**Who it is for**
- A rental firm that leases robots to hotels. Units move between sites, get hit by luggage trolleys and are looked after by desk staff.
- A self-driving delivery robot with two separately locked bays takes meals and toiletries to guest rooms. 1,000 a year.

**Bays**
- 15 kg in each; each takes a box 250 wide, 190 high and 270 mm deep.
- Open by themselves within 2 s and press on a hand with no more than 25 N.
- 100,000 openings.
- Stay locked without power; staff can then open them by hand.
- A 0.3 litre spill stays inside on a level floor.

**Getting about**
- With doors shut, at most 500 wide, 600 long and 1,200 mm high; at most 70 kg empty.
- Turns round in a 750 mm passage.
- 1 m/s; ramps of 1 in 12; lift sills and thresholds of 15 mm.
- Stops short of open stairs from full speed.
- Brakes and holds if power fails. One failed contact must not defeat the emergency stop.

**Power and service**
- 8 hours on a charge at an average draw of 85 W.
- Uses the firm's existing docks: two contacts on the centreline, plus at 149 mm and minus at 109 mm above the floor, 29.4 V, 6 A. Sideways docking error is up to 30 mm.
- Battery and electronics can be changed at the hotel with hand tools, without lifting off the upper body.

**Surroundings**
- Indoors, on carpet and polished stone; wiped daily; drinks get spilt on top.

**Cost**
- Build cost of $3,500, with tooling spread over three years.

**Maker**
- A service-robot builder with its own assembly and test hall. Its suppliers cover casting, extrusion, machining, moulding, sheet metal, rubber and foam, springs, gears, electronics, cables and finishing.

## Design

**What the brief means in newtons**

At the mass limit with both bays full, the robot weighs 100 kg. On a 1 in 12 ramp that pulls back with 100 × 9.81 × 0.083 = 81 N. The other hard cases are a 15 mm sill, a power cut at full speed, and guests who pull at doors.

**1. Turning in 750 mm: drive wheels in the middle**

Two driven wheels stand at mid-length, with a caster near each corner. An axle 150 mm from one end of a 600 mm base would sweep a radius of at least 450 mm, which is too wide. With the axle central and the corners rounded, the bumper's corner sweeps about 324 mm, a circle of 0.65 m.

**2. Hub motors, no gearbox**

A gearmotor would need a reducer, an axle and its own bearings inboard. A bought 170 mm hub motor has its bearings, brake and encoder inside the wheel.
- The ramp asks 81 × 0.085 / 2 = 3.4 N m a wheel. The motor gives 5 N m rated and 10 N m peak.
- 135 rpm gives 1.2 m/s.
- Each hub has a 6 N m spring-applied brake, which holds the ramp without power. One of 4 N m would hold it too, but on the way down at 100 kg would leave only 94 − 81 = 13 N to stop the robot.

**3. Grip at a sill: sprung wheels on raked guides**

With four rigid casters, a rigid drive wheel would hang clear over a dip. Each wheel therefore slides 15 mm up and down on two 16 mm rods. Two springs at 1.1 N/mm, compressed 46 mm, and the wheel's own weight load each tyre with about 160 N.

Upright guides would leave it there: 2 × 160 × 0.6 = 192 N of grip against 235 N of peak thrust. I lean the guides back 30 degrees, so thrust adds tan 30 of itself. The tyre load rises to 228 N and the pair grips with 274 N. In a stop the rake takes load off instead: 119 N is left on each tyre, and the pair grips with 2 × 119 × 0.6 = 143 N, just above the brakes' 2 × 6 / 0.085 = 141 N.

The tyre stands 46 mm outboard of the rods, a moment of 228 × 0.046 = 10.5 N m. Ball bushings 70 mm long carry it.

**4. A clear view for the lidar: a cabinet on four posts**

Full-width walls between base and cabinet would blind a low lidar. Four 25 mm aluminium posts carry the cabinet instead. They stand inside a narrow neck behind the lidar, which sees about 240 degrees.

The chassis is two 5 mm plates joined by eight steel posts. The lower plate is steel, to put weight near the floor; the upper plate and the cabinet frame are aluminium, for the 70 kg limit.

**5. Doors that don't sweep into the guest**

A plain hinged leaf, 185 mm wide, would swing 185 mm forward. Mine rides on unequal links. Its 90 mm crank pin comes only 71 mm forward, then ends 136 mm to the side, which clears the bay's mouth.
- An 18 rpm worm motor drives through 20 and 30 teeth: 110 degrees in 1.5 s. The worm holds the leaf without power.
- The motor's rated 0.8 N m becomes at most 1.2 N m at the crank, or 13 N at its pin.
- A tolerance ring slips at 1.5 N m, or 17 N at the pin. It protects the worm when someone forces an open leaf, but hands only along the pin's path.
- Pivots are shoulder screws in polymer bushes, which are cheap to replace.

**6. Locked without power, opened without power**

A sprung solenoid bolt catches a hook on each leaf's upper link. Four screws free the rear shell; behind it, one knob a bay draws both bolts and pushes the leaves ajar.

**7. Spills and heavy hands**

Each liner has a raised sill at its mouth and a foam gasket against the door frame. The frame's own floor falls outward by 1.3 mm, for the mould, so a spill just behind the doors would run out. A 7 mm strip cemented across the frame's mouth turns it back, over the liner's lower sill. A load set down on the frame's sill bears through a keel on the shelf's nose. A gutter drains the button recess over both shoulders of the cap.

**8. Stairs, people and the stop button**

Two range sensors, dipped 28 degrees, see the floor 0.75 m ahead of the front casters. Lidar, cameras and ultrasound watch for people. The contact edge switches at 2 mm and has 9 mm of squeeze left, enough for the spring brakes only below about 0.16 m/s at the 100 kg limit. Stopping safely for people is therefore missed: a safety-rated scanner must replace the lidar and trip the stop relays first. Its mounting, view and wiring have to be worked out, and its price may break the $3,500 aim.

The stop button's two contacts each have their own relay, in series. Either one cuts wheels and doors and drops the brakes.

**9. Cost: fewer tools, repeated pieces**

The $3,500 aim decides this. Thermoformed covers need cheaper tools, but they also need trimming and glued-on bosses. At 1,000 a year I mould them, and make the moulds work harder: one serves both side shells and one both lower leaves. The upper leaves' round corners need two. One set of door drive parts, turned over, serves left and right. Sheet parts are laser-cut and bent, with no press tools.

**10. Power and cables**

A 25.2 V, 30 Ah pack holds 756 Wh. Charging strips 84 mm long allow for the docking error. Wheel leads hang in slack arcs, the trunk and a network cable climb the back plate, and no cable crosses a door pivot.

**How it is made**
- Covers, door frames and liners: moulded ABS, with draft and lapped seams. Leaves and screen housing: PC-ABS, for knocks.
- Plates and brackets: laser-cut steel or aluminium; threads go straight into the 5 mm top plate and cabinet floor.
- Wheel carriers and end blocks: milled aluminium; raked jaws give the 30 degree bores.
- Rods: cut from ground shafting. Door gears: hobbed brass, on steel pinions.
- Gaskets, pads and seals: die-cut.
- Strips across the bays' mouths: routed from 3 mm ABS sheet.
- Bought: hub motors, driver, casters, door motors, locks, battery, computer, screen and sensors.

**How it goes together**
1. Close each sprung wheel unit on the bench and screw it to the bottom plate with posts, driver and battery tray.
2. Hang the casters under the top plate and close the chassis.
3. Fit battery, charging panel, lidar and boards, then the base shells and front covers.
4. Set the cabinet floor, with its uprights and wired fascia, on the posts; add shelves and ledge.
5. Slide in the lower door unit, then the upper. Fit liners and back plate.
6. Fit the wired head, side shells, rear shell and rear hatch.

For service, two screws free the hatch and expose the computer and the two boards beside it; the door board lies behind the rear shell. The rear skirt and charging panel then come off, and the pack slides out.

**Check against the brief**
- Size: met, 446 × 541 × 1,052 mm.
- Mass: 55 kg by estimate; to be weighed.
- Bay room: met, 277 × 208 mm at the mouth and 304 mm deep from the strip to the lamp. 15 kg a bay: to be tested.
- Opening time: 1.6 s with the bolt, at the motor's 18 rpm; to be tested.
- Door force: missed. The 17 N at the crank pin, 19 N at the ring's upper tolerance, holds only along the pin's path. Straight ahead the lever arm shrinks as the crank swings forward, and under 60 mm the force passes 1.5 / 0.06 = 25 N; between closing leaves the arm falls to 19 mm, or 80 N. Sensing strips or other links must be worked out, then tested at the leaf's edges.
- 100,000 openings: to be tested.
- Locking and hand release without power: met in layout; release effort, about 60 N by estimate, to be tested.
- Spill: met at rest for one that lands on the floor. The liner holds about 0.37 litre, and the strip at the mouth stands 106.7 − 101 = 5.7 mm above the liner's sill, so what lands just behind the doors runs inward. Missed for a splash against the doors themselves, which gets past the strip, and in a brake stop, where the liquid tips 236 × 141 / 981 = 34 mm: a deeper tray and a seal under the leaves have to be designed and tested.
- Passage: met, 0.65 m. Speed: met, 1.2 m/s, capped at 1 m/s and at 0.5 m/s down a ramp. Ramp: met, 3.4 N m against 5 driving and 6 holding.
- 15 mm sill: to be tested on the move; missed from rest. At a grip of 0.6 the wheel climbs 85 × (1 − cos 31°) = 12 mm, so the controller keeps the robot from halting against a sill; if it does halt there, it backs off and takes a run, to be tested also where the front casters are already across and leave little room for one. At 100 kg the front casters fail from rest too: 262 N × tan 53° = 348 N, against 235 N of thrust. Both need larger wheels, still to be laid out.
- Stairs: at the 100 kg limit the spring brakes alone would need 100 × 1.2² / (2 × 141) = 0.51 m from 1.2 m/s, so the controller caps speed at 1 m/s. That takes 100 × 1² / (2 × 141) = 0.35 m, plus 0.05 m for each 50 ms of delay; to be tested.
- Power failure: the brakes hold the ramp. On the way down it at 100 kg, where ballast may take the robot, 2 × 6 / 0.085 − 81 = 60 N is left to slow it, which from 1 m/s would take 0.83 m. So the controller keeps to 0.5 m/s downhill, and the robot stops in 100 × 0.5² / (2 × 60) = 0.21 m; to be tested. Stop circuit: met in layout; to be tested.
- Running time: 8.9 h at 85 W from a new pack; to be tested. One worn below 680 / 756 = 90% falls short, so a larger pack must be chosen.
- Dock: met, with strips at 149 and 109 mm; at 30 mm off centre, 84 / 2 − 30 = 12 mm of strip is left.
- Site service: met for battery, computer and boards; to be tested for the wheel driver, which lies between the chassis plates.
- Carpet, daily wiping, and drinks spilt on top: to be tested. Polished stone: not shown; the stops count on a grip of 0.6, only 1% above the brakes, so it has to be measured wet, and tyres or speed caps chosen to suit.
- Cost: not costed; it needs quotes for all pieces, with the moulds spread over 3,000 robots.

Trade-offs I accept, except the first and last:
- The stance is narrow. With the casters swivelled inward, about 66 N at the top of the doors tips the empty robot (540 × 118 / 960), and about 25 N at the screen lifts two casters ((540 − 320) × 118 / 1,020), so standing up to luggage trolleys is missed. The stance must grow in both width and length, as far as 500 × 600 mm and the turn in 750 mm allow, and a tipping test at doors and screen must then set the ballast within the 70 kg limit. Ballast lengthens every stop, most of all down a ramp.
- The rake works backwards in reverse, so it reverses only at docking speed.
- With a dead pack the brakes stay on, and pushing takes over 141 N.
- Open doors stand about 100 mm outside the base on each side.
- 15 kg on a door sill sags it by an estimated 7 mm. That sinks the strip below the liner's sill; the shelf's nose must be stiffened.

The safety-rated scanner, the larger stance with its ballast and the other changes called for above are not in the model that follows; all must be worked out and proved before release.

design.py (build123d, millimetres) builds the pieces and their assembly, and ends with product, the parts list, where each made piece names the folder of its shop programs. Its other words: bodies: what moves as one, the first standing still; joins: how the copies of a body hold; joints: a tree, each at 0 in the pose drawn; stops: copies that meet at the end of a range; loops: pins that close a linkage; couples: gears, screws, belts and cables; rolls: how it runs on the floor; springs: their two ends; order: each copy with the way it comes from, and how far; show: about six seconds of the product at work; along: threaded on before the wire is fixed; carries: the load of its use; yearly: how many are made in a year; spec: the ratings, loads, sizes and flows of such a product; drives: what moves each axis; tools: tool points with their payload; harnesses: wires and cables with their ends, holds and runs, cut to length. Part 1 of 4:

FILE: design.py
"""Hotel room-delivery robot: two locked bays behind four powered leaves, on a sprung two-wheel base."""

from collections import defaultdict
from functools import cache
from math import acos, copysign, cos, degrees, radians, sin, tan

from build123d import *


# ---- Mouldings
WALL, THIN_WALL, DRAFT = 3, 2.5, 1
BOSS_D, PILOT_D = 8.4, 3.3  # for 4.2 thread-forming screws
SMALL_BOSS_D, SMALL_PILOT_D = 6.6, 2.8  # for 3.5 ones
RIB_TIP = 1.2
LAP, LAP_PLAY = 5, 0.2  # where the halves of a cover overlap
CLEAR = {3: 3.4, 4: 4.5, 5: 5.5, 6: 6.6, 8: 9}  # ISO 273 medium
PITCH = {3: 0.5, 4: 0.7, 5: 0.8, 6: 1, 8: 1.25}  # ISO 261 coarse
TAP_DRILL = {3: 2.5, 4: 3.3, 5: 4.2, 6: 5, 8: 6.8}
LEAD_IN, SPACER_STUD, PANEL_UNIT_L, TIE_MOUNT_H = 0.5, {3: 4.5, 4: 6}, 26, 4
UP, DOWN, FRONT, REAR, RIGHT, LEFT = (0, 0, 1), (0, 0, -1), (0, -1, 0), (0, 1, 0), (1, 0, 0), (-1, 0, 0)
ON_BASE = (Align.CENTER, Align.CENTER, Align.MIN)

# ---- Base covers
BASE_HALF, BASE_R, BASE_BOW = 223, 66, 8
BASE_END = 260
BASE_Z, BAND_Z, BAND_STEP, WAIST_Z, RIM_Z = 40, 93, 1.2, 194, 242
WAIST_IN, FLANGE_W, SPLIT_GAP = 4, 32, 1
SHOULDER_SIDE, SHOULDER_END = 16, 38
WELL_HALF, WELL_END, WELL_R, WELL_Z = 196, 205, 42, 222
LIGHT_L, LIGHT_H, LIGHT_Z = 346, 7, 147
SCOOP_W, SILL_Z = 88, 220
WINDOW_W, WINDOW_H, WINDOW_T, WINDOW_TILT = 45, 22, 1.5, 50
WINDOW_PLANE = Plane(Location((0, -238, 229.5), (WINDOW_TILT, 0, 0)))
SHELL_Z, SHELL_RIBS, SHELL_RIB_H = 35.5, (55, 105, 155), 55
BUMPER_Z, BUMPER_H = 30, 15
BUMPER_PROUD, BUMPER_END_Y, BUMPER_FOOT, BUMPER_WALL, BUMPER_OUTLET = 15, -218, 23, 3, (0, -248)
BUMPER_SCREWS = [(x, -246) for x in (-95, -20, 20, 95)]
DECK_HALF, DECK_END, DECK_R, DECK_Z = 173, 196, 28, 288
NECK_HALF, NECK_FRONT, NECK_REAR = 150, -75, 186
DECK_FOOT, DECK_EAR = WELL_Z - 2 * WALL, 14
RISER_HALF, RISER_FRONT, RISER_REAR = 115, -66, 176
DOCK_W, DOCK_H, DOCK_Z = 110, 110, 115

# ---- Fascia and ledge
FASCIA_HALF, FASCIA_FRONT, FASCIA_REAR, FASCIA_R = 172, -210, 225, 38
FASCIA_Z, CREASE_Z, FASCIA_TOP, FASCIA_TUCK = 322, 359, 384, 4
NOTCH_W, NOTCH_H = 88, 7
EYE_D, CAMERA_Z = 14.5, 368
CAMERA_DIP, CAMERA_L, LENS_D = 25, 18, 11  # dipped, it sees the floor from 0.2 m ahead of the bumper
SONAR_X, SONAR_PITCH, SONAR_Z = 75, 26, 346
RAIL_Y, RAIL_Z, SENSOR_EAR, SENSOR_T = -184, 333, 18, 10
RAIL_BOSSES = [(x, -168) for x in (-112, -35, 35, 112)]
LEDGE_HALF, LEDGE_REAR_HALF, LEDGE_FRONT, LEDGE_REAR, LEDGE_R = 222, 208, -238, 258, 48
LEDGE_TOP, LEDGE_EDGE_R = 452, 6
LEDGE_LINE = [(-250, 408), (-188, 429), (-160, 431), (-115, LEDGE_TOP), (270, LEDGE_TOP)]
SKIRT_Z, TUNNEL_HALF, TUNNEL_Z = 344, 179, 404
MARKER_X, MARKER_Y, MARKER_Z, MARKER_L, MARKER_H, MARKER_T = 191, -231, 356, 12, 4, 4
# A cliff sensor behind each skirt window sees the floor 0.75 m ahead of the front casters and outside their track
CLIFF_DIP, CLIFF_W, CLIFF_H, CLIFF_L, CLIFF_NOSE, CLIFF_SETBACK, CLIFF_THREAD = 28, 16, 10, 30, 5, 6, 5
CLIFF_EYE = Location((0, MARKER_Y + MARKER_T / 2, MARKER_Z), (90 + CLIFF_DIP, 0, 0)) * Pos(0, 0, -CLIFF_SETBACK)
CLIFF_HOLES, CLIFF_FEET = [(0, -12), (0, -22)], [(0, -152), (0, -134)]
UPSTAND_Z, LEDGE_PROPS = 495, [(x, -195) for x in (-120, -40, 40, 120)]

# ---- Cabinet covers
CABINET_HALF, CABINET_FRONT, CABINET_REAR = 186, -166.5, 215.5
DOOR_Z, SEAM_Z, DOOR_TOP, DOOR_GAP = 433, 705, 962, 2
LEAF_Y, LEAF_DEPTH, LEAF_CORNER, LEAF_EDGE_R, CROWN_R = -172, 19, 32, 10, 2500
SIDE_X, SIDE_DEPTH, SIDE_H, SIDE_CORNER, SIDE_CROWN_R, SIDE_DROP = 187, 20, 458, 32, 1400, 15
REAR_DEPTH, REAR_EDGE_R = 34, 22
CAP_Z, CAP_SCREW_Z = 876, 890
CAP_ROWS = [  # y, top, shoulder radius, crown
    (CABINET_FRONT, DOOR_TOP, LEAF_CORNER, 0.5), (-130, 979, 37, 2), (-80, 994, 43, 4), (-10, 1006, 49, 6),
    (65, 1010, 50, 6), (140, 1008, 50, 5), (CABINET_REAR, 996, 46, 0.5)]
SCREEN_W, SCREEN_H, SCREEN_T, SCREEN_TILT = 252, 156, 12, 27
SCREEN_PLANE = Plane(Location((0, -93, 1017), (SCREEN_TILT, 0, 0))).offset(-SCREEN_T)
SCREEN_HOLES = [(x, y) for x in (-90, 90) for y in (-35, 35)]
INSET_X, INSET_L, INSET_H, INSET_DEPTH = -91, 48, 9, 0.5
RECESS_W, RECESS_L, RECESS_Y, RECESS_Z = 200, 52, 178, 986
BUTTON_X, PANEL_HOLE = {"stop": 0, "power": 36, "release": -36, "service": 63}, 16.2
CATCHES = [(x, RECESS_Y) for x in (85, -75)]
COVER_RIBS, COVER_RIB_L = (-94, -BUTTON_X["service"], -21, 21, 94), 45
GUTTER_Y, GUTTER_W, GUTTER_DEPTH, GUTTER_FALL = 201, 8, 3, 2
PANEL_SEAL_T, PANEL_SEAL_SET, SOCKET_H = 1, 0.8, 2

# ---- Chassis
PLATE_IN, BOTTOM_IN, BOTTOM_T, TOP_T, TOP_Z = 14, WALL + 0.5, 5, 5, 186
DECK_PLATE_Z = TOP_Z + TOP_T
POST_AF, POST_L = 13, TOP_Z - BASE_Z
POST_THREAD, SLOT_POST_THREAD = (6, 15), (8, 20)  # size, depth
POSTS = [(sx * x, sy * y) for x, y in ((184, 104), (77, 225)) for sx in (1, -1) for sy in (1, -1)]
SHELL_SCREWS = [(sx * x, y) for x, y in ((198, 45), (198, 160), (88, 236)) for sx in (1, -1)]
WHEEL_D, WHEEL_W, WHEEL_X, AXLE_D, AXLE_FLATS = 170, 45, 180, 16, 13
HUB_BEARING_Z = (11.1, -21.1)
AXLE_Z, DROOP, BUMP, ARCH_X, ARCH_Y, TOP_ARCH_Y = WHEEL_D / 2, 15, 15, 154, 92, (-33, 39)
# The guides lean back like a bicycle's fork, so that a tyre bears 160 N plus tan(RAKE) times its thrust. At peak torque that is
# 228 N, which grips and lightens the casters at a sill. In a locked stop it is 119 N, and the tyre slides before a caster lifts.
RAKE = 30
RAKED, GUIDE_WAY = Rot(-RAKE, 0, 0), Vector(0, sin(radians(RAKE)), cos(radians(RAKE)))
GUIDE_X, GUIDE_Y, GUIDE_MID, GUIDE_D, GUIDE_L, GUIDE_SEAT, GUIDE_CHAMFER = 134, 43, -5, 16, 150, 16.02, 1
BUSHING_D, BUSHING_L, GUIDE_HOLE = 28, 70, 18  # LM16LUU
BLOCK_L, BLOCK_NOSE, BLOCK_W, BLOCK_H, BLOCK_FLOOR = 156, 62, 36, 16, 4
BLOCK_HOLES, BLOCK_PINS, BLOCK_PIN_D, BLOCK_PIN_L, BLOCK_PIN_OUT = [(0, -20), (0, 64)], [(-11, -22), (11, 60)], 5, 12, 4
ACCESS_D, HEAD_SEAT, PIN_PLAY = 10, 11, 0.3
CARRIER_H, CARRIER_Z, CARRIER_NOSE, AXLE_SLOT_W, AXLE_SLOT_H = 46, 79, 66, 16.2, 12.5
CLAMP_L, CLAMP_T, CLAMP_THREAD = 48, 6, 13
CLAMP_HOLES = [(x, y) for x in (-9, 9) for y in (-16, 16)]
SPRING_D, SPRING_WIRE, SPRING_FREE, SPRING_COILS = 34, 2.3, 97, 8
SPRING_POCKET_D, SPRING_POCKET, SPRING_SEAT_L, SPRING_SEAT_BORE = 38, 11, 12, 17
STOP_W, STOP_L, STOP_H, STOP_R, STOP_Y, BUFFER_H = 32, 24, 8, 4, 81, 30
# The openings clear any 75 caster with up to 30 of offset.
CASTER_X, CASTER_Y, CASTER_H, CASTER_D, CASTER_TRAIL, CASTER_OPENING = 142, 176, 100, 75, 24, 140
CASTERS = [(sx * CASTER_X, sy * CASTER_Y) for sx in (1, -1) for sy in (-1, 1)]
CASTER_HOLES = [(x, y) for x in (-23, 23) for y in (-23, 23)]
HANGER_W, HANGER_HALF, HANGER_END, HANGER_T = 60, 38, 65, 5
HANGER_HOLES = [(x, y) for x in (-18, 18) for y in (-57, 57)]
BATTERY_W, BATTERY_L, BATTERY_H, BATTERY_Y = 134, 180, 136, 105
TRAY_T, TRAY_LIP, STRAP_W, STRAP_Y, STRAP_END = 1.5, 18, 40, -25, 94
PAD_L, PAD_W, PAD_T, FOAM_R = 124, 36, 3, 2
STRAP_HOLES = [(x, y) for x in (-84, 84) for y in (-11, 11)]
DOCK_Y, DOCK_BRACKET_T, DOCK_T = 246, 4, 8
BATTERY_STOP_H, SLEEVE_D, SLEEVE_L = 22, 7, 10
DOCK_HOLES = [(x, z) for x in (-48, 48) for z in (-47, 47)]
DOCK_FEET = [(x, 222) for x in (-35, 35)]
CONTACT_L, CONTACT_W, CONTACT_T, CONTACT_PITCH, CONTACT_THREAD, CONTACT_Z, SWITCH_Z = 84, 12, 12, 60, 7, (34, -6), -32
CONTACT_CHAMFER, REAR_EYE = 1, (0, sum(CONTACT_Z) / 2)
FLOOR_EYES, LIGHT_LEAD_X = [(x, -228) for x in (40, -40)], -48
CABLE_HOLES, CABLE_HOLE_D = [(0, -75), (0, 209)], 32
LIDAR_Y, LIDAR_Z, LIDAR_D = -150, 262, 60
LIDAR_HOLES = [(x, y) for x in (-22, 22) for y in (-22, 22)]
SEAT_HOLES = [(x, y) for x in (-51, 51) for y in (-18, 18)]
BRACKET_T, DEPTH_BODY, DEPTH_SETBACK, DEPTH_FOOT_Y = 2, 18, 4, -197
DRIVER_AT, DRIVER_HOLES = (0, -160), [(x, y) for x in (-60, 60) for y in (-38, 38)]
COMPUTER_AT, COMPUTER_HOLES = (-58, 55), [(x, y) for x in (-50, 50) for y in (-45, 45)]
POWER_AT, POWER_SIZE = (80, 20), (150, 100)
MOTION_AT, MOTION_SIZE = (70, 112), (90, 60)
BOARD_T, BOARD_HOLE, BOARD_MARGIN, BOARD_LIFT = 1.6, 3.2, 5, 8
COVER_HOLES = [(x, y) for x in (-183, 183) for y in (-135, -45, 45, 135)]
COVER_POSTS, HATCH_BOLTS = ([(x, y) for x, y in COVER_HOLES if y * end > 0] for end in (-1, 1))
HATCH_X, HATCH_Y, HATCH_Z, HATCH_FEET = (62, -62), 191.5, 262, [(x, -15) for x in (-7, 7)]
SLOT_POSTS, SLOT_POST_D = [(x, y) for x in (-95, 95) for y in (-50, 160)], 25

# ---- Cabinet frame
FLOOR_Z, FLOOR_T, FLOOR_HOLE = 389, 5, (0, 190)
LEDGE_POSTS = [(sx * x, y) for x, y in ((196, -90), (196, -15), (196, 15), (194, 170)) for sx in (1, -1)]
FASCIA_POSTS, FASCIA_POST_Z = [(x, y) for x in (-140, 140) for y in (-165, -95, 30, 185)], FLOOR_Z - 55
UPRIGHT, UPRIGHT_X, UPRIGHT_Y, UPRIGHT_TOP = 20, 168, (-24, 150), 963
UPRIGHT_Z, UPRIGHT_R = FLOOR_Z + FLOOR_T, 1.5
BAY_Z = (568, 830)
MID_Z = sum(BAY_Z) / 2
SHELF_Z, SHELF_T, SHELF_FRONT, SHELF_DROP, SHELF_SCREW = (451, 713, 971), 3, -90, 28, 18
NOSE_TIP, NOSE_NECK, NOSE_HALF, NOSE_ROOT_HALF, NOSE_R = -142, -122, 5, 25, 2
THROAT_HALF, THROAT_H, THROAT_R, THROAT_END = 140, 216, 14, -97.5
MOUTH_SILL_T, MOUTH_SILL_H = 3, 7
KEEL_END, KEEL_H, KEEL_PLAY = -100, 8, 0.5
FRAME_Y, COLLAR_T, COLLAR_W, GASKET_GAP = -170, 2, 3.8, 2
LINER_SILL, LINER_H, LINER_BACK, LINER_DRAFT = -116.5, 243, 145, 0.6
LINER_BOSSES = [(x, z) for x in (-95, 95) for z in (-45, 45)]
LAMP_Z, LAMP_D = 88, 30
BACK_Y, BACK_T, BACK_HALF, BACK_H, BACK_FLANGE_X, EAR_H, EAR_SCREW = 160, 2, 115, 390, 182, 70, 12
SIDE_STUD_Y, SIDE_SCREW_Y = -2, 182
REAR_POSTS, REAR_POST_L = [(x, z) for x in (-60, 60) for z in (-182, 182)], 55
DOOR_BOARD_Z, DOOR_BOARD_SIZE, DOOR_BOARD_LIFT = 757, (160, 100), 10
DOOR_LOOM_Z = {"upper": 765, "lower": 672}
RADIO_AT, COUPLER_AT, UNIT_PITCH = (-100, 60), (106, 745), 84
UNIT_HOLES = [(UNIT_PITCH / 2, 0), (-UNIT_PITCH / 2, 0)]
SPEAKER_Z, INLET_Z, TONGUE_HALF = 921, 565, 52

# ---- Door linkage of the right side, heights from the middle of its bay
SHAFT, SHAFT_D, SHAFT_HALF, DOWEL_D, DOWEL_R = (160, -141), 16, 113.5, 3, 5.1
SHAFT_BAR, SHAFT_NECK, SEAT_PLAY, CLIP_GROOVE, CLIP_GROOVE_W, CLIP_T = 18, 15.5, 0.04, 15.2, 1.1, 1  # groove to DIN 471
SHAFT_THREAD, DOWEL_L, DOWEL_DEPTH = (5, 12), 12, 8
CRANK_L, CRANK_ANGLE, ELBOW_L, ELBOW_ANGLE, DOOR_SWING = 90, 192, 38, -19, 110
GUIDE_PIVOT, GUIDE_LINK_L, GUIDE_LINK_ANGLE = (114, -106), 100, 194
LINK_T, LINK_W, LINK_EYE, LINK_ROOM = 5, 12, 16, 2.5  # a link that has settled on all three pivots is 0.75 low
OPEN_STOP_X = 173  # the cranks meet the ends of their slots in the door frame
PIVOT_D, PIVOT_PLAY, PIVOT_SEAT, SHOULDER_L = 8, 0.08, 10, 4
BUSH_L, BUSH_FLANGE, BUSH_FLANGE_D, BUSH_GRIP = 3.5, 1, 15, 0.08
END_PLAY = (SHOULDER_L - BUSH_L) / 2
DOOR_SHEET, WEB_X, WEB_SCREW_Z = 2, 178, 30
CHEEK_Z = SHAFT_HALF + LINK_T + END_PLAY + BUSH_FLANGE
FRAME_SCREWS = [(166, z) for z in (-85, 85)]
CARRIER_Y, LEAF_BOSSES = -177, [(x, z) for x in (22, 78) for z in (-85, 85)]
MODULE, PINION_TEETH, GEAR_TEETH, BACKLASH, FACE_W, HUB_L, GEAR_Z = 1, 20, 30, 0.1, 8, 8, 11
PINION_HUB, GEAR_HUB, MOTOR_SHAFT_D, MOTOR_PILOT, SET_SCREW_D = 16, 26, 6, 10, 4
CLUTCH_D, CLUTCH_W, CLUTCH_GROOVE_W, CLUTCH_GRIP = 17.5, 3, 3.2, 0.04
CLUTCH_SLIP = 1.5  # N m: 17 N on the leaf, 1 N m at the gearbox
PINION = (SHAFT[0], SHAFT[1] + MODULE * (PINION_TEETH + GEAR_TEETH) / 2)
MOTOR_PLATE_T, MOTOR_HOLES = 1.5, [(x, y) for x in (-9, 9) for y in (-9, 24)]
MOTOR_PLATE_SCREWS, PLATE_PIN, PLATE_PIN_L = [(-105, 14), (-91, 14)], (-123, 14), 6
MAGNET_D, MAGNET_T, MAGNET_POCKET, MAGNET_Z = 5, 2, (5.2, 2.2), (52, 68)
MAGNET_LEAD = 19  # a Hall switch sees its magnet in the steel shaft from 22 to 34 degrees off, so it trips 3 to 15 degrees before the end
SENSOR_AT, SENSOR_SIZE, SENSOR_HOLES, SENSOR_LIFT = (-128, 60), (44, 36), [(-2, -12), (-2, 12)], 6
FOAM_L, FOAM_W, FOAM_T, FOAM_X = 200, 8, 3, 181
LOCK_X, LOCK_Y, LOCK_L, LOCK_W, LOCK_H, LOCK_HOLES = 19, -110.5, 28, 16, 14, [(-10.5, 0), (10.5, 0)]
BOLT_L, BOLT_W, BOLT_H, BOLT_Z, BOLT_THROW, HOOK_PLAY, HOOK_W = 26, 7, 7, -9.5, 6, 0.5, 9
LOCK_LIFT, LOCK_BAR_W, LOCK_BAR_T, LOCK_POST_D, LOCK_THREAD = 6, 20, 3, 7.1, 4.5
LOCK_Z, LOCK_POSTS = CHEEK_Z + LOCK_LIFT, [(x, LOCK_Y) for x in (134, 160)]
LEVER_X, LEVER_Y, LEVER_D, LEVER_TOP = 30, -98, 3, 9
RELEASE_STROKE, RELEASE_LIFT, RELEASE_SHOULDER, RELEASE_PLAY, RELEASE_AJAR = 34, 2.5, 5, 0.2, 10.5
RELEASE_Z, RELEASE_GUIDES = LOCK_Z + LOCK_BAR_T + RELEASE_LIFT, [(x, LOCK_Y) for x in (48, -48)]
RELEASE_W, FORK_Y, FINGER_X, FINGER_W, FINGER_Y, FINGER_H = 14, -47, 75, 8, -124, 14
CAM_Y, CAM_ANGLE = -102, 15  # shallow, because each lever stands well off its bolt and cocks it
BLADE_W, KNOB_X, KNOB_Y, KNOB_D, KNOB_L, KNOB_GRIP = 8, -18, 212, 14, 12, 9
BARB_Y, BARB_H, BARB_PITCH, BARBS = KNOB_Y + 2, 0.3, 3, 2
RETURN_D, RETURN_WIRE, RETURN_FREE, RETURN_COILS, RETURN_L = 11.5, 0.8, 70, 12, KNOB_Y - BACK_Y - BACK_T

# ---- Sockets of the bought units
SOCKETS = {  # width, height and depth, to each connector's standard
    "USB-A": (12.5, 5.1, 12), "USB-C": (8.4, 2.6, 6.5), "RJ45": (11.9, 8.2, 13), "XT60": (15.7, 8.4, 8),
    "Mini-Fit 2x5": (22.4, 9.8, 9), "Micro-Fit 2x1": (7.1, 4.1, 6),
    **{f"JST XH {pins}": (2.5 * pins + 2.5, 5.9, 5) for pins in (2, 4, 5)},
    **{f"JST PH {pins}": (2 * pins + 2, 4.7, 4.5) for pins in (2, 3, 4, 6)}}
PORTS = {  # connector, middle of its mouth, the way out
    "Servo driver": {"right": ("Mini-Fit 2x5", (39, 45, 18), REAR), "left": ("Mini-Fit 2x5", (-39, 45, 18), REAR),
                     "supply": ("XT60", (10, 45, 18), REAR), "bus": ("JST XH 5", (-13, 45, 18), REAR)},
    "Navigation computer": {"lidar": ("USB-A", (-12, -55, 19), FRONT), "depth": ("USB-A", (32, -55, 19), FRONT),
                            "camera": ("USB-A", (10, -55, 19), FRONT), "network": ("RJ45", (26, 55, 19), REAR),
                            "rear camera": ("USB-A", (0, 55, 19), REAR),
                            "supply": ("Micro-Fit 2x1", (44, -20, 27), RIGHT), "serial": ("JST PH 3", (44, 45, 27), RIGHT)},
    "Touch screen": {"service": ("USB-C", (50, 11, -13), RIGHT), "network": ("RJ45", (50, 27, -13), RIGHT),
                     "supply": ("JST XH 2", (50, 41, -13), RIGHT), "speaker": ("JST PH 2", (-50, 41, -13), LEFT)},
    "Battery": {"power": ("XT60", (45, BATTERY_L / 2, 118), REAR)},
    "Door motor": {"supply": ("JST PH 6", (0, 67, -12.5), REAR)},
    "Door lock": {"signal": ("JST PH 4", (0, 0, 0), UP)},
    "Floor sensor": {"signal": ("JST PH 3", (0, 0, 0), DOWN)},
    "Cliff sensor": {"signal": ("JST PH 3", (0, 0, -CLIFF_L), DOWN)},
    "Speaker": {"signal": ("JST PH 2", (20, 16, 8), REAR)},
    "Network coupler": {"head": ("RJ45", (0, 18, 9), REAR), "base": ("RJ45", (0, -18, 9), FRONT)},
    "Lift radio": {"serial": ("JST XH 4", (-12, 28, 10), REAR)},
    "Ultrasonic sensor": {"signal": ("JST PH 4", (0, 3, 0), DOWN)}}


# ======== Outlines and features that many pieces share

def polar(origin, length, angle):
    return origin[0] + length * cos(radians(angle)), origin[1] + length * sin(radians(angle))


def about(origin, points):
    return [(origin[0] + x, origin[1] + y) for x, y in points]


def lean(height, angle=DRAFT):
    return height * tan(radians(angle))


def level(z):
    return Plane.XY.offset(z)


def frontal(y):
    """The plane of x and z at y; it faces the front."""
    return Plane.XZ.offset(-y)


def board_holes(size):
    return [(sx * (size[0] / 2 - BOARD_MARGIN), sy * (size[1] / 2 - BOARD_MARGIN)) for sx in (1, -1) for sy in (1, -1)]


CRANK_PIN = polar(SHAFT, CRANK_L, CRANK_ANGLE)
GUIDE_PIN = polar(GUIDE_PIVOT, GUIDE_LINK_L, GUIDE_LINK_ANGLE)


def panel(plane, x0, x1, y0, y1, r=0):
    """A rectangle between these limits, with corners of radius r."""
    with BuildSketch(plane) as sketch:
        with Locations(((x0 + x1) / 2, (y0 + y1) / 2)):
            Rectangle(abs(x1 - x0), abs(y1 - y0))
        if r:
            fillet(sketch.vertices(), r)
    return sketch.sketch


def plan(z, half, front, rear, r, bow, inset=0, rear_half=None):
    """A level outline with round corners, whose front and rear are bowed."""
    a, b, front, rear = half - inset, (rear_half or half) - inset, front + inset, rear - inset
    with BuildSketch(level(z)) as sketch:
        with BuildLine():
            ThreePointArc((-a, front + bow), (0, front), (a, front + bow))
            Line((a, front + bow), (b, rear - bow))
            ThreePointArc((b, rear - bow), (0, rear), (-b, rear - bow))
            Line((-b, rear - bow), (-a, front + bow))
        make_face()
        fillet(sketch.vertices(), r - inset)
    return sketch.sketch


def base_plan(z, inset):
    return plan(z, BASE_HALF, -BASE_END, BASE_END, BASE_R, BASE_BOW, inset)


def discs(plane, points, d):
    with BuildSketch(plane) as sketch:
        with Locations(*points):
            Circle(d / 2)
    return sketch.sketch


def slots(plane, points, length, width):
    with BuildSketch(plane) as sketch:
        with Locations(*points):
            SlotOverall(length, width)
    return sketch.sketch


def pierce(sketch, reach=8):
    """Cuts the sketch through whatever lies within reach on both of its sides."""
    extrude(sketch, reach, both=True, mode=Mode.SUBTRACT)


def keep_half(end, form):
    """Keeps the front (-1) or rear (1) half of a cover. The rear half laps over a lip of the front half."""
    if end > 0:
        split(bisect_by=frontal(SPLIT_GAP / 2), keep=Keep.BOTTOM)
        add(split(form((WALL - LAP_PLAY) / 2), frontal(LAP + SPLIT_GAP / 2), mode=Mode.PRIVATE), mode=Mode.SUBTRACT)
    else:
        split(bisect_by=frontal(LAP))
        add(rebate(form), mode=Mode.SUBTRACT)


def rebate(form):
    """All that lies outside the front half's lip."""
    with BuildPart() as outside:
        extrude(panel(frontal(-SPLIT_GAP / 2), -BASE_END, BASE_END, 0, SEAM_Z), -2 * LAP)
        add(form((WALL + LAP_PLAY) / 2), mode=Mode.SUBTRACT)
    return outside.part


def cones(plane, points, d, height, angle=0.6):
    """Drafted pillars, d across on the plane and growing along its normal."""
    with BuildPart() as pillars:
        with Locations(*[plane.location * Pos(*point) for point in points]):
            Cone(d / 2, d / 2 + lean(height, angle), height, align=ON_BASE)
    return pillars.part


def pilots(plane, points, depth, d=PILOT_D):
    """Cored holes for thread-forming screws."""
    add(cones(plane, points, d, depth, -0.6), mode=Mode.SUBTRACT)


def tapered(plane, x0, x1, y0, y1, r, height, angle=DRAFT):
    """A rounded block on the plane that grows by the angle along its normal (or shrinks, if negative)."""
    g = lean(abs(height), angle)
    with BuildPart() as block:
        loft([panel(plane, x0, x1, y0, y1, r), panel(plane.offset(height), x0 - g, x1 + g, y0 - g, y1 + g, r and r + g)], ruled=True)
    return block.part


def ribs(z, x0, x1, rows, height):
    return [tapered(level(z), x0, x1, y - RIB_TIP / 2, y + RIB_TIP / 2, 0, height, 0.6) for y in rows]


def blind(plane, points, d, depth):
    """Drilled holes into the face on this plane, with the drill's point."""
    with BuildSketch(Plane.XZ) as profile:
        Polygon((0, 0), (0, -depth - 0.3 * d), (d / 2, -depth), (d / 2, 0), align=None)
    drill = revolve(profile.sketch, Axis.Z, mode=Mode.PRIVATE)
    add([plane.location * Pos(*point) * drill for point in points], mode=Mode.SUBTRACT)


def tapped(plane, points, d, depth):
    """Blind threads, drilled three pitches deeper."""
    blind(plane, points, TAP_DRILL[d], depth + 3 * PITCH[d])
    extrude(discs(plane, points, d), -depth, mode=Mode.SUBTRACT)


def folded(plane, points, t):
    """The section of a sheet whose one face runs through the points; the metal lies to their left, bent at radius t."""
    path = [Vector(*point) for point in points]
    ways = [(b - a).normalized() for a, b in zip(path, path[1:])]
    normals = [Vector(-way.Y, way.X) for way in ways]
    far = [p + (a + b) * (t / (1 + a.dot(b))) for p, a, b in zip(path, normals[:1] + normals, normals + normals[-1:])]
    with BuildSketch(plane) as sketch:
        Polygon(*path, *far[::-1], align=None)
        for k in range(1, len(path) - 1):
            left = ways[k - 1].cross(ways[k]).Z > 0
            for corner, r in ((path[k], 2 * t if left else t), (far[k], t if left else 2 * t)):
                fillet(sketch.vertices().sort_by_distance(corner)[0], r)
    return sketch.sketch


def turned(*points):
    """Revolves an outline of (radius, z) about Z."""
    with BuildSketch(Plane.XZ) as profile:
        Polygon(*points, align=None)
    revolve(profile.sketch, Axis.Z)


# ======== The skin. Each form gives the outside at inset 0 and the room within at inset WALL.

@cache
def base_form(inset):
    band_in = lean(BAND_Z - SHELL_Z)
    rows = [(SHELL_Z, 0), (BAND_Z - 1, band_in), (BAND_Z + 1, band_in + BAND_STEP), (WAIST_Z - inset, WAIST_IN)]
    with BuildPart() as form:
        loft([base_plan(z, step + inset) for z, step in rows], ruled=True)
    return form.part


def base_shell(end):
    """The half of the base's skirt at this end. It hangs on the top plate by its flange; that plate backs its ribs, the bottom plate its rim."""
    with BuildPart() as stiffeners:
        for side in (1, -1):
            add(ribs(WAIST_Z - SHELL_RIB_H, side * (BASE_HALF - PLATE_IN + 1), side * BASE_HALF, [end * y for y in SHELL_RIBS], SHELL_RIB_H))
        add(base_form(1), mode=Mode.INTERSECT)
    with BuildPart() as shell:
        add(base_form(0))
        add(base_form(WALL), mode=Mode.SUBTRACT)
        add(stiffeners.part)
        pierce(base_plan(WAIST_Z, FLANGE_W))
        pierce(discs(level(WAIST_Z), [(x, end * y) for x, y in SHELL_SCREWS], CLEAR[4]))
        screws = POSTS + [at for caster in CASTERS for at in about(caster, HANGER_HOLES)]
        pierce(discs(level(WAIST_Z), [(x, y) for x, y in screws if end * y > CASTER_Y], 14))  # room for the chassis' screws
        keep_half(end, base_form)
    return shell.part


def light_slot():
    with BuildPart() as slot:
        extrude(slots(frontal(-BASE_END + 20), [(0, LIGHT_Z)], LIGHT_L, LIGHT_H), 80)
    return slot.part


def dock_opening():
    with BuildPart() as opening:
        extrude(panel(frontal(BASE_END - 12), -DOCK_W / 2 - 1, DOCK_W / 2 + 1, DOCK_Z - DOCK_H / 2 - 1, DOCK_Z + DOCK_H / 2 + 1, 7), -80)
    return opening.part


def make_base_front_shell():
    with BuildPart() as shell:
        add(base_shell(-1))
        add(light_slot(), mode=Mode.SUBTRACT)
    return shell.part


def make_base_rear_shell():
    with BuildPart() as shell:
        add(base_shell(1))
        add(dock_opening(), mode=Mode.SUBTRACT)
    return shell.part


@cache
def shoulder_form(inset):
    sections, last = [], 75
    for angle in range(0, last + 1, 15):
        rise, roll = (RIM_Z - WAIST_Z - inset) * sin(radians(angle)) / sin(radians(last)), 1 - cos(radians(angle))
        side, end = (WAIST_IN + inset + lean(rise, 2) + (reach - inset) * roll for reach in (SHOULDER_SIDE, SHOULDER_END))
        sections.append(plan(WAIST_Z + rise, BASE_HALF - side, end - BASE_END, BASE_END - end, BASE_R - side, BASE_BOW))
    with BuildPart() as scoop:
        add(tapered(WINDOW_PLANE.offset(-inset), -SCOOP_W / 2 - inset, SCOOP_W / 2 + inset, -25, 30, 0, 25, 25))
        split(bisect_by=level(SILL_Z - inset))
    with BuildPart() as form:
        loft(sections)
        loft([plan(z, WELL_HALF, -WELL_END, WELL_END, WELL_R, 3, step - inset) for z, step in ((WELL_Z - inset, 3), (RIM_Z + 1, 0))],
             ruled=True, mode=Mode.SUBTRACT)
        add(scoop.part, mode=Mode.SUBTRACT)
    return form.part


def window_opening():
    y = WINDOW_PLANE.origin.Y
    return tapered(level(RIM_Z), -19, 19, y - 5, y + 5, 2, SILL_Z - RIM_Z - 2, 2)


def shoulder_half(end):
    with BuildPart() as cover:
        add(shoulder_form(0))
        add(shoulder_form(WALL), mode=Mode.SUBTRACT)
        pierce(plan(WELL_Z, DECK_HALF, -DECK_END, DECK_END, DECK_R, 3, -SPLIT_GAP))
        pierce(discs(level(WELL_Z), COVER_HOLES, CLEAR[4]))
        keep_half(end, shoulder_form)
    return cover.part


def make_front_shoulder():
    with BuildPart() as cover:
        add(shoulder_half(-1))
        add(window_opening(), mode=Mode.SUBTRACT)
    return cover.part


def make_rear_shoulder():
    return shoulder_half(1)


@cache
def deck_form(inset):
    with BuildPart() as form:
        extrude(plan(DECK_FOOT, DECK_HALF, -DECK_END, DECK_END, DECK_R, 3, inset), DECK_Z - DECK_FOOT - inset, taper=DRAFT)
        fillet(form.faces().sort_by(Axis.Z)[-1].edges(), 4.5 - inset)
        extrude(plan(DECK_Z - WALL, NECK_HALF, NECK_FRONT, NECK_REAR, DECK_R, 3, inset), FASCIA_Z - SPLIT_GAP - DECK_Z + WALL - inset, taper=2)
        fillet(form.faces().sort_by(Axis.Z)[-1].edges(), 4.5 - inset)
    return form.part


def riser():
    """The opening by which posts and cables pass from the deck into the fascia"""
    pierce(panel(level(FASCIA_Z), -RISER_HALF, RISER_HALF, RISER_FRONT, RISER_REAR, 14), WALL + 2)


def deck_half(end):
    with BuildPart() as cover:
        add(deck_form(0))
        for x, y in COVER_HOLES:  # ears, which share the shoulder's screws
            extrude(slots(level(DECK_FOOT), [(x - copysign(DECK_EAR, x), y)], 3 * DECK_EAR, DECK_EAR), WALL)
        add(deck_form(WALL), mode=Mode.SUBTRACT)
        pierce(discs(level(DECK_FOOT), COVER_HOLES, CLEAR[4]))
        riser()
        keep_half(end, deck_form)
    return cover.part


def make_front_deck_cover():
    with BuildPart() as cover:
        add(deck_half(-1))
        pierce(discs(level(DECK_Z), [(0, LIDAR_Y)], LIDAR_D + 3))
    return cover.part


HATCH_SCREWS = [(x, HATCH_Z) for x in HATCH_X]


def make_rear_deck_cover(drilled=True):
    with BuildPart() as cover:
        add(deck_half(1))
        if drilled:
            pierce(discs(frontal(HATCH_Y), HATCH_SCREWS, CLEAR[4]))
    return cover.part


@cache
def fascia_form(inset):
    rows = [(FASCIA_Z + inset, FASCIA_TUCK + 2), (FASCIA_Z + 2.5 + inset / 2, FASCIA_TUCK), (CREASE_Z, 0.5), (FASCIA_TOP, 0)]
    notch = Plane(Location((0, FASCIA_FRONT + FASCIA_TUCK, FASCIA_Z + NOTCH_H), (168, 0, 0))).offset(-inset)
    with BuildPart() as form:
        loft([plan(z, FASCIA_HALF, FASCIA_FRONT, FASCIA_REAR, FASCIA_R, 3, step + inset) for z, step in rows], ruled=True)
        add(tapered(notch, 6 - NOTCH_W / 2 - inset / 2, NOTCH_W / 2 - 6 + inset / 2, -40, 10, 0, 12, 45), mode=Mode.SUBTRACT)
    return form.part


EYES = [(0, CAMERA_Z)] + [(side * SONAR_X + way * SONAR_PITCH / 2, SONAR_Z) for side in (1, -1) for way in (1, -1)]


def fascia_towers(inset, height):
    """Hollow towers that sink the screws by which the fascia hangs under the cabinet floor"""
    return cones(Plane((0, 0, FASCIA_POST_Z - inset), x_dir=LEFT, z_dir=DOWN), FASCIA_POSTS, 16 - 2 * inset, height, 2)


def fascia_half(end):
    with BuildPart() as fascia:
        add(fascia_form(0))
        add(fascia_form(WALL), mode=Mode.SUBTRACT)
        add(fascia_towers(0, FASCIA_POST_Z - FASCIA_Z - 1))
        add(fascia_towers(WALL, FASCIA_POST_Z - FASCIA_Z), mode=Mode.SUBTRACT)
        pierce(discs(level(FASCIA_POST_Z), FASCIA_POSTS, CLEAR[4]))
        riser()
        keep_half(end, fascia_form)
    return fascia.part


def make_sensor_fascia(drilled=True):
    down = Plane((0, 0, RAIL_Z), x_dir=LEFT, z_dir=DOWN)
    with BuildPart() as fascia:
        add(fascia_half(-1))
        add(cones(down, RAIL_BOSSES, SMALL_BOSS_D, RAIL_Z - FASCIA_Z - 1))
        pilots(down, RAIL_BOSSES, RAIL_Z - FASCIA_Z - 2.2, SMALL_PILOT_D)
        if drilled:
            pierce(discs(frontal(FASCIA_FRONT), EYES, EYE_D), 12)
    return fascia.part


def make_rear_fascia():
    return fascia_half(1)


@cache
def ledge_form(inset):
    with BuildPart() as form:
        extrude(plan(SKIRT_Z, LEDGE_HALF, LEDGE_FRONT, LEDGE_REAR, LEDGE_R, 7, inset, LEDGE_REAR_HALF), 120, taper=DRAFT)
        with BuildSketch(Plane.YZ) as side:
            line = [(y, z - inset) for y, z in LEDGE_LINE]
            Polygon((line[0][0], 0), (line[-1][0], 0), *line[::-1], align=None)
            fillet(side.vertices().filter_by_position(Axis.X, -200, 0), 40)
        extrude(amount=2 * LEDGE_HALF, both=True, mode=Mode.INTERSECT)
        tops = [face for face in form.faces() if face.normal_at().Z > 0.5]
        edges = [edge for face in tops for edge in face.edges()]
        fillet([edge for edge in edges if sum(edge.is_same(other) for other in edges) == 1], LEDGE_EDGE_R - inset)
    return form.part


def marker_slots():
    with BuildPart() as slot:
        extrude(slots(frontal(MARKER_Y + 6), [(MARKER_X, MARKER_Z), (-MARKER_X, MARKER_Z)], MARKER_L, MARKER_H), 80)
    return slot.part


def ledge_tunnel():
    """The room between the skirts, in which the fascia stands."""
    foot = TUNNEL_HALF + lean(TUNNEL_Z - SKIRT_Z)
    with BuildPart() as tunnel:
        with BuildSketch(Plane.XZ) as arch:
            Polygon((0, SKIRT_Z - 1), (foot + 7, SKIRT_Z - 1), (foot, SKIRT_Z + 4), (TUNNEL_HALF, TUNNEL_Z), (0, TUNNEL_Z), align=None)
            fillet(arch.vertices().filter_by_position(Axis.X, TUNNEL_HALF - 1, foot + 1), 6)
            mirror(about=Plane.YZ)
        extrude(amount=2 * LEDGE_REAR, both=True)
    return tunnel.part


def ledge_half(end):
    inner = CABINET_HALF - WALL
    with BuildPart() as ledge:
        add(ledge_form(0))
        for x in (inner + 1.5, -inner - 1.5):  # upstands behind the side shells
            add(tapered(level(UPSTAND_Z), x - 0.9, x + 0.9, CABINET_FRONT + 1, CABINET_REAR - 1, 0, -70, 0.6))
        add(ledge_form(WALL), mode=Mode.SUBTRACT)
        add(ledge_tunnel(), mode=Mode.SUBTRACT)
        add(ledge_opening(), mode=Mode.SUBTRACT)
        pierce(discs(level(LEDGE_TOP), LEDGE_POSTS, CLEAR[4]))
        keep_half(end, ledge_form)
    return ledge.part


def make_front_ledge():
    with BuildPart() as props:  # they stand on the cabinet floor and bear a hand that leans on the lip
        add(cones(level(UPRIGHT_Z), LEDGE_PROPS, 11, 45))
        add(cones(level(UPRIGHT_Z), LEDGE_PROPS, 8.6, 45, -0.6), mode=Mode.SUBTRACT)
        add(ledge_form(1), mode=Mode.INTERSECT)
    with BuildPart() as ledge:
        add(ledge_half(-1))
        add(props.part)
        add(marker_slots(), mode=Mode.SUBTRACT)
    return ledge.part


def make_rear_ledge():
    return ledge_half(1)


def ledge_opening():
    return tapered(level(LEDGE_TOP + 1), -181.5, 181.5, CABINET_FRONT + 8, CABINET_REAR, 6, -30)


def make_skirt_window():
    """Black acrylic that passes infrared."""
    with BuildPart() as window:
        extrude(slots(Plane.XY, [(0, 0)], MARKER_L - 0.1, MARKER_H - 0.1), MARKER_T)
    return window.part


def make_base_window():
    with BuildPart() as window:
        extrude(panel(Plane.XY, -WINDOW_W / 2, WINDOW_W / 2, -WINDOW_H / 2, WINDOW_H / 2, 2), WINDOW_T)
    return window.part


def pillow(outline, depth, taper, edge_r, inset, rounded=lambda edge: True, crown_r=CROWN_R):
    """A panel on z = 0, crowned across x, with its chosen outer edges rounded."""
    with BuildPart() as form:
        extrude(outline, depth + 1, taper=taper)
        with Locations(Location((0, 0, depth - crown_r), (90, 0, 0))):
            Cylinder(crown_r - inset, 2000, mode=Mode.INTERSECT)
        crown = max((face for face in form.faces() if face.geom_type != GeomType.PLANE), key=lambda face: face.area)
        fillet([edge for edge in crown.edges() if rounded(edge)], edge_r - inset)
    return form.part


LEAF_SPAN = [(DOOR_Z - BAY_Z[0], BAY_Z[0] - DOOR_Z), (SEAM_Z - BAY_Z[1], DOOR_TOP - BAY_Z[1])]


@cache
def leaf_form(bay, inset):
    low, high = LEAF_SPAN[bay]
    with BuildSketch() as outline:
        add(panel(Plane.XY, DOOR_GAP / 2 + inset, CABINET_HALF - inset, low + inset, high - inset))
        if bay:
            fillet(outline.vertices().sort_by_distance((CABINET_HALF, high))[0], LEAF_CORNER - inset)
    return pillow(outline.sketch, LEAF_DEPTH, DRAFT, LEAF_EDGE_R, inset, lambda edge: edge.center().X > 150 or bay and edge.center().Y > 100)


def leaf(bay):
    """A right leaf, lying on its rim."""
    seat = level(LEAF_Y - CARRIER_Y)
    with BuildPart() as inside:
        add(cones(seat, LEAF_BOSSES, SMALL_BOSS_D, LEAF_DEPTH))
        add(ribs(8, 0, CABINET_HALF, (-60, 0, 60), LEAF_DEPTH))
        add(leaf_form(bay, 1), mode=Mode.INTERSECT)
    with BuildPart() as door:
        add(leaf_form(bay, 0))
        add(leaf_form(bay, THIN_WALL), mode=Mode.SUBTRACT)
        add(inside.part)
        pilots(seat, LEAF_BOSSES, 10.8, SMALL_PILOT_D)
    return door.part


def make_lower_leaf():
    return leaf(0)


def make_upper_right_leaf():
    return leaf(1)


def make_upper_left_leaf():
    with BuildPart() as door:
        add(leaf(1))
        mirror(about=Plane.YZ, mode=Mode.REPLACE)
    return door.part


SIDE_Y = (CABINET_FRONT + CABINET_REAR) / 2


@cache
def side_form(inset):
    half, high = CABINET_REAR - SIDE_Y - inset, SIDE_H / 2 - inset
    return pillow(panel(Plane.XY, -half, half, -high, high, SIDE_CORNER - inset), SIDE_DEPTH, 15, 6, inset, crown_r=SIDE_CROWN_R)


def make_side_shell():
    """Its front bosses carry studs that hook into the door brackets; the rear ones are screwed to the back plate."""
    seats = [(level(x - SIDE_X), [(y - SIDE_Y, z - MID_Z) for z in BAY_Z], deep)
             for x, y, deep in ((WEB_X + DOOR_SHEET, SIDE_STUD_Y, 24), (BACK_FLANGE_X, SIDE_SCREW_Y, 13))]
    with BuildPart() as stiffeners:
        add(ribs(9, -170, 170, (-180, -65, 65, 180), SIDE_DEPTH))
        add(side_form(1), mode=Mode.INTERSECT)
    with BuildPart() as shell:
        add(side_form(0))
        add(tapered(Plane.XY, CABINET_REAR - SIDE_Y - 2, CABINET_REAR - SIDE_Y, -5, 5, 0, 2.5, -DRAFT))  # land for the gate
        add(side_form(WALL), mode=Mode.SUBTRACT)
        add(stiffeners.part)
        for seat, points, deep in seats:
            add(cones(seat, points, BOSS_D, deep + 1.5))
            pilots(seat, points, deep)
    return shell.part


REAR_Y = CABINET_REAR + 1


@cache
def rear_form(inset):
    _, top, corner, _ = CAP_ROWS[-1]
    with BuildSketch() as outline:
        add(panel(Plane.XY, inset - CABINET_HALF, CABINET_HALF - inset, LEDGE_TOP + 1 - MID_Z + inset, top - MID_Z - inset))
        fillet(outline.vertices().group_by(Axis.Y)[-1], corner - inset)
    return pillow(outline.sketch, REAR_DEPTH, 2, REAR_EDGE_R, inset, lambda edge: edge.center().Y > -200)


def rear_towers(inset, height):
    """Hollow towers that sink the rear shell's screws."""
    return cones(level(BACK_Y + BACK_T + REAR_POST_L - REAR_Y + inset), REAR_POSTS, 16 - 2 * inset, height, 1.5)


def make_rear_shell():
    with BuildPart() as shell:
        add(rear_form(0))
        add(rear_form(WALL), mode=Mode.SUBTRACT)
        add(rear_towers(0, REAR_DEPTH - 2.5))
        add(rear_towers(THIN_WALL, REAR_DEPTH), mode=Mode.SUBTRACT)
        pierce(discs(Plane.XY, REAR_POSTS, CLEAR[4]))
        pierce(slots(level(REAR_DEPTH), [(x, z - MID_Z + 8 * k) for x in (-45, -15, 15, 45) for z in (INLET_Z, SPEAKER_Z) for k in range(-2, 3)], 26, 3.5))
    return shell.part


def cap_section(y, top, corner, crown, inset):
    half, top = CABINET_HALF + 0.3 - inset, top - inset
    high = half - lean(top - crown - CAP_Z)
    with BuildSketch(frontal(y)) as arch:
        with BuildLine():
            Polyline((-high, top - crown), (-half, CAP_Z), (half, CAP_Z), (high, top - crown))
            ThreePointArc((high, top - crown), (0, top), (-high, top - crown))
        make_face()
        fillet(arch.vertices().group_by(Axis.Y)[-1], corner - inset)
    return arch.sketch


@cache
def cap_dome(inset):
    with BuildPart() as dome:
        loft([cap_section(*row, inset) for row in CAP_ROWS])
    return dome.part


def recess(inset):
    return tapered(level(RECESS_Z - inset), -RECESS_W / 2 - inset, RECESS_W / 2 + inset,
                   RECESS_Y - RECESS_L / 2 - inset, RECESS_Y + RECESS_L / 2 + inset, 12 + inset, 40, 3)


def gutter(inset):
    """It runs along the back of the recess, and falls to both shoulders of the cap, where a spill runs off outside."""
    reach, low, high = CABINET_HALF + 4, GUTTER_W / 2 + inset, GUTTER_W / 2 + inset + lean(40, 3)
    sections = []
    for x in (-reach, 0, reach):
        with BuildSketch(Plane((x, GUTTER_Y, RECESS_Z - GUTTER_DEPTH - inset - lean(abs(x), GUTTER_FALL)), x_dir=REAR, z_dir=RIGHT)) as section:
            Polygon((-low, 0), (low, 0), (high, 40), (-high, 40), align=None)
        sections.append(section.sketch)
    with BuildPart() as channel:
        loft(sections, ruled=True)
    return channel.part


@cache
def cap_form(inset):
    with BuildPart() as pedestal:
        loft([panel(level(z), inset - half, half - inset, front + inset, rear - inset, 12 - inset)
              for z, half, front, rear in ((955, 122, -148, 0), (1045, 118, -144, -36))], ruled=True)
        split(bisect_by=SCREEN_PLANE.offset(-inset), keep=Keep.BOTTOM)
    with BuildPart() as form:
        add(cap_dome(inset))
        add(pedestal.part)
        add(recess(inset), mode=Mode.SUBTRACT)
        add(gutter(inset), mode=Mode.SUBTRACT)
    return form.part


def cap_window():
    return tapered(level(1040), -56, 56, -96, -36, 5, -55)


def make_top_cap(drilled=True):
    with BuildPart() as cap:
        add(cap_form(0))
        add(cap_form(WALL), mode=Mode.SUBTRACT)
        add(cap_window(), mode=Mode.SUBTRACT)
        pierce(discs(level(RECESS_Z), [(x, RECESS_Y) for x in BUTTON_X.values()], PANEL_HOLE))  # IEC 60947-5-1 D16
        pierce(discs(level(RECESS_Z), CATCHES, 6.1))
        if drilled:
            pierce(discs(SCREEN_PLANE, SCREEN_HOLES, CLEAR[4]), WALL + 1)
            pierce(discs(Plane.YZ, [(y, CAP_SCREW_Z) for y in UPRIGHT_Y], CLEAR[4]), 2 * CABINET_HALF)
    return cap.part


def make_button_cover():
    """It stands on five cross ribs. Turned round, it lands on the service socket and its magnets miss."""
    with BuildPart() as legs:
        add(cones(level(RECESS_Z), CATCHES, 9, 25))
        with Locations(Location((0, RECESS_Y, 0), (0, 0, -90))):
            add(ribs(RECESS_Z, -COVER_RIB_L / 2, COVER_RIB_L / 2, COVER_RIBS, 25))
        add(cap_dome(1), mode=Mode.INTERSECT)
    with BuildPart() as cover:
        add(recess(-0.6))
        add(cap_dome(0), mode=Mode.INTERSECT)
        add(cap_dome(THIN_WALL), mode=Mode.SUBTRACT)
        add(legs.part)
        extrude(discs(level(RECESS_Z), CATCHES, 6.1), 3, mode=Mode.SUBTRACT)
        add(cones(level(RECESS_Z), CATCHES, 5, 14, -1), mode=Mode.SUBTRACT)
        pierce(discs(level(RECESS_Z), [(BUTTON_X["stop"], RECESS_Y)], 32), 30)
        pierce(discs(level(RECESS_Z), [(BUTTON_X["service"], RECESS_Y + RECESS_L / 2)], 18), 30)
    return cover.part

def housing_form(inset):
    low, high = SCREEN_W / 2 - inset - lean(SCREEN_T - inset), SCREEN_H / 2 - inset - lean(SCREEN_T - inset)
    with BuildPart() as form:
        add(tapered(level(inset), -low, low, -high, high, 6 - inset, SCREEN_T - inset))
        fillet(form.faces().sort_by(Axis.Z)[0].edges(), 3.5 - inset)
    return form.part


def make_screen_housing():
    with BuildPart() as housing:
        add(housing_form(0))
        add(housing_form(THIN_WALL), mode=Mode.SUBTRACT)
        add(tapered(level(INSET_H), INSET_X - INSET_L / 2, INSET_X + INSET_L / 2, -SCREEN_H, INSET_DEPTH - SCREEN_H / 2, 0, -SCREEN_T), mode=Mode.SUBTRACT)
        pierce(panel(Plane.XY, -53, 53, -3, 53, 4))
        pierce(discs(Plane.XY, SCREEN_HOLES, CLEAR[4]))
    return housing.part


# ======== The chassis

def guide_y(z):
    """Midway between a wheel's two guides, at this height."""
    return GUIDE_MID + lean(z - CARRIER_Z, RAKE)


def on_guides(frame, along=0):
    """A place on each guide, with z along it, so far from where it crosses the frame's level."""
    return [frame * Pos(0, y) * RAKED * Pos(0, 0, along) for y in (GUIDE_Y, -GUIDE_Y)]


def block_points(block, points):
    """Where these points of the lower or upper end blocks lie on their plate."""
    return [tuple((Pos(x, 0) * block * Pos(*at)).position)[:2] for x in (GUIDE_X, -GUIDE_X) for at in points]


LOWER_BLOCK = Pos(0, guide_y(BASE_Z + BLOCK_H), BASE_Z)
UPPER_BLOCK = Pos(0, guide_y(TOP_Z - BLOCK_H), TOP_Z) * Rot(180, 0, 0)
BLOCK_FACE, CARRIER_FOOT, CARRIER_FACE = Pos(0, 0, BLOCK_H), Pos(0, GUIDE_MID), Pos(0, guide_y(CARRIER_Z + CARRIER_H), CARRIER_H)
ROD_SEAT = (GUIDE_L - (POST_L - 2 * BLOCK_H) / GUIDE_WAY.Z) / 2
SPRING_L = (TOP_Z - BLOCK_H - CARRIER_Z - CARRIER_H) / GUIDE_WAY.Z + SPRING_POCKET - SPRING_SEAT_L
BUFFER_AT = (0, -lean(DROOP, RAKE) - LOWER_BLOCK.position.Y)  # in the lower block this lies under the hanging axle
WHEEL_TRAVEL = [round(z / GUIDE_WAY.Z, 2) for z in (-DROOP, BUMP)]
ACCESS_HOLES = about(BUFFER_AT, CLAMP_HOLES)
BOTTOM_SCREWS, TOP_SCREWS = (POSTS + block_points(block, BLOCK_HOLES) for block in (LOWER_BLOCK, UPPER_BLOCK))
SENSOR_EARS = [(-SENSOR_EAR, 0), (SENSOR_EAR, 0)]
FLOOR_EYE_SCREWS = [at for eye in FLOOR_EYES for at in about(eye, SENSOR_EARS)]
STRAP_SCREWS = about((0, BATTERY_Y + STRAP_Y), STRAP_HOLES)
SEAT_SCREWS = about((0, LIDAR_Y), SEAT_HOLES)
HATCH_FOOT_SCREWS = [at for x in HATCH_X for at in about((x, HATCH_Y), HATCH_FEET)]
DEPTH_SCREWS, DEPTH_HOLES = [(x, DEPTH_FOOT_Y) for x in (-13, 13)], [(x, 0) for x in (-14, 14)]
DEPTH_PLANE = WINDOW_PLANE.offset(-DEPTH_SETBACK - DEPTH_BODY / 2)
DEPTH_SEAT = Plane(DEPTH_PLANE.location * frontal(-DEPTH_BODY / 2).location)
POWER_HOLES = board_holes(POWER_SIZE) + [(20, 7)]
BOARD_POSTS = about(POWER_AT, POWER_HOLES) + about(MOTION_AT, board_holes(MOTION_SIZE))
CONTACT_SCREWS = [(x, z) for z in CONTACT_Z for x in (CONTACT_PITCH / 2, -CONTACT_PITCH / 2)]
TERMINALS = [(0, z) for z in CONTACT_Z]


def make_bottom_plate():
    with BuildPart() as plate:
        extrude(base_plan(0, BOTTOM_IN), BOTTOM_T)
        for side in (1, -1):
            pierce(panel(Plane.XY, side * ARCH_X, side * BASE_END, -ARCH_Y, ARCH_Y, 8))
        pierce(panel(Plane.XY, -5, 5, -BASE_END - 5, BUMPER_OUTLET[1] + 5, 4))
        pierce(discs(Plane.XY, CASTERS, CASTER_OPENING))
        pierce(discs(Plane.XY, BOTTOM_SCREWS, CLEAR[6]))
        pierce(discs(Plane.XY, block_points(LOWER_BLOCK, BLOCK_PINS), BLOCK_PIN_D + PIN_PLAY))
        pierce(discs(Plane.XY, block_points(LOWER_BLOCK, ACCESS_HOLES), ACCESS_D))  # a hub motor is unclamped from below, as it hangs
        pierce(discs(Plane.XY, FLOOR_EYES, EYE_D))
        pierce(discs(Plane.XY, FLOOR_EYE_SCREWS, CLEAR[3]))
        pierce(discs(Plane.XY, STRAP_SCREWS + DOCK_FEET, 5))
        pierce(discs(Plane.XY, about(DRIVER_AT, DRIVER_HOLES) + BUMPER_SCREWS, 4))
        pierce(slots(Plane.XY, [(0, y) for y in (-85, -70, -55, -40)], 80, 5))  # air inlets
    return plate.part


def make_top_plate():
    with BuildPart() as plate:
        extrude(base_plan(0, PLATE_IN), TOP_T)
        for side in (1, -1):  # room for the tyres when their buffers give
            pierce(panel(Plane.XY, side * ARCH_X, side * BASE_END, *TOP_ARCH_Y, 8))
        pierce(panel(Plane.XY, LIGHT_LEAD_X - 8, LIGHT_LEAD_X + 8, -BASE_END, -205, 6))  # the light strip's lead comes up here
        pierce(discs(Plane.XY, block_points(UPPER_BLOCK, BLOCK_PINS), BLOCK_PIN_D + PIN_PLAY))
        pierce(discs(Plane.XY, HATCH_FOOT_SCREWS, 4))
        pierce(discs(Plane.XY, DOCK_FEET, ACCESS_D))  # a driver reaches the charging panel's screws
        pierce(discs(Plane.XY, TOP_SCREWS, CLEAR[6]))
        pierce(discs(Plane.XY, SLOT_POSTS, CLEAR[8]))
        pierce(discs(Plane.XY, CABLE_HOLES, CABLE_HOLE_D))
        pierce(discs(Plane.XY, [hole for caster in CASTERS for hole in about(caster, HANGER_HOLES)], 5))
        pierce(discs(Plane.XY, [(x, end * y) for x, y in SHELL_SCREWS for end in (1, -1)], 4))
        pierce(discs(Plane.XY, COVER_POSTS + SEAT_SCREWS + DEPTH_SCREWS + about(COMPUTER_AT, COMPUTER_HOLES), 4))
        pierce(discs(Plane.XY, BOARD_POSTS, 3))
    return plate.part


def tapped_bar(d, length, thread, depth, edge=LEAD_IN):
    """A round bar on z = 0, chamfered and tapped at both ends."""
    turned((0, 0), (d / 2 - edge, 0), (d / 2, edge), (d / 2, length - edge), (d / 2 - edge, length), (0, length))
    for end in (level(length), -Plane.XY):
        tapped(end, [(0, 0)], thread, depth)


def make_chassis_post():
    with BuildPart() as post:
        with BuildSketch():
            RegularPolygon(POST_AF / 2, 6, major_radius=False)
        extrude(amount=POST_L)
        for end in (level(POST_L), -Plane.XY):
            tapped(end, [(0, 0)], *POST_THREAD)
    return post.part


def make_slot_post():
    with BuildPart() as post:
        tapped_bar(SLOT_POST_D, FLOOR_Z - DECK_PLATE_Z, *SLOT_POST_THREAD)
    return post.part


def make_caster_hanger():
    drop = TOP_Z - CASTER_H
    with BuildPart() as hanger:
        extrude(folded(Plane.YZ, [(HANGER_END, drop), (HANGER_HALF, drop), (HANGER_HALF, HANGER_T), (-HANGER_HALF, HANGER_T),
                                  (-HANGER_HALF, drop), (-HANGER_END, drop)], HANGER_T), HANGER_W / 2, both=True)
        pierce(discs(Plane.XY, CASTER_HOLES, CLEAR[6]))
        pierce(discs(level(drop), HANGER_HOLES, CLEAR[5]))
    return hanger.part


def bores(places, d, length):
    """Flat-bottomed bores that run from these places along their z."""
    for place in places:
        extrude(discs(Plane(place), [(0, 0)], d), length, mode=Mode.SUBTRACT)
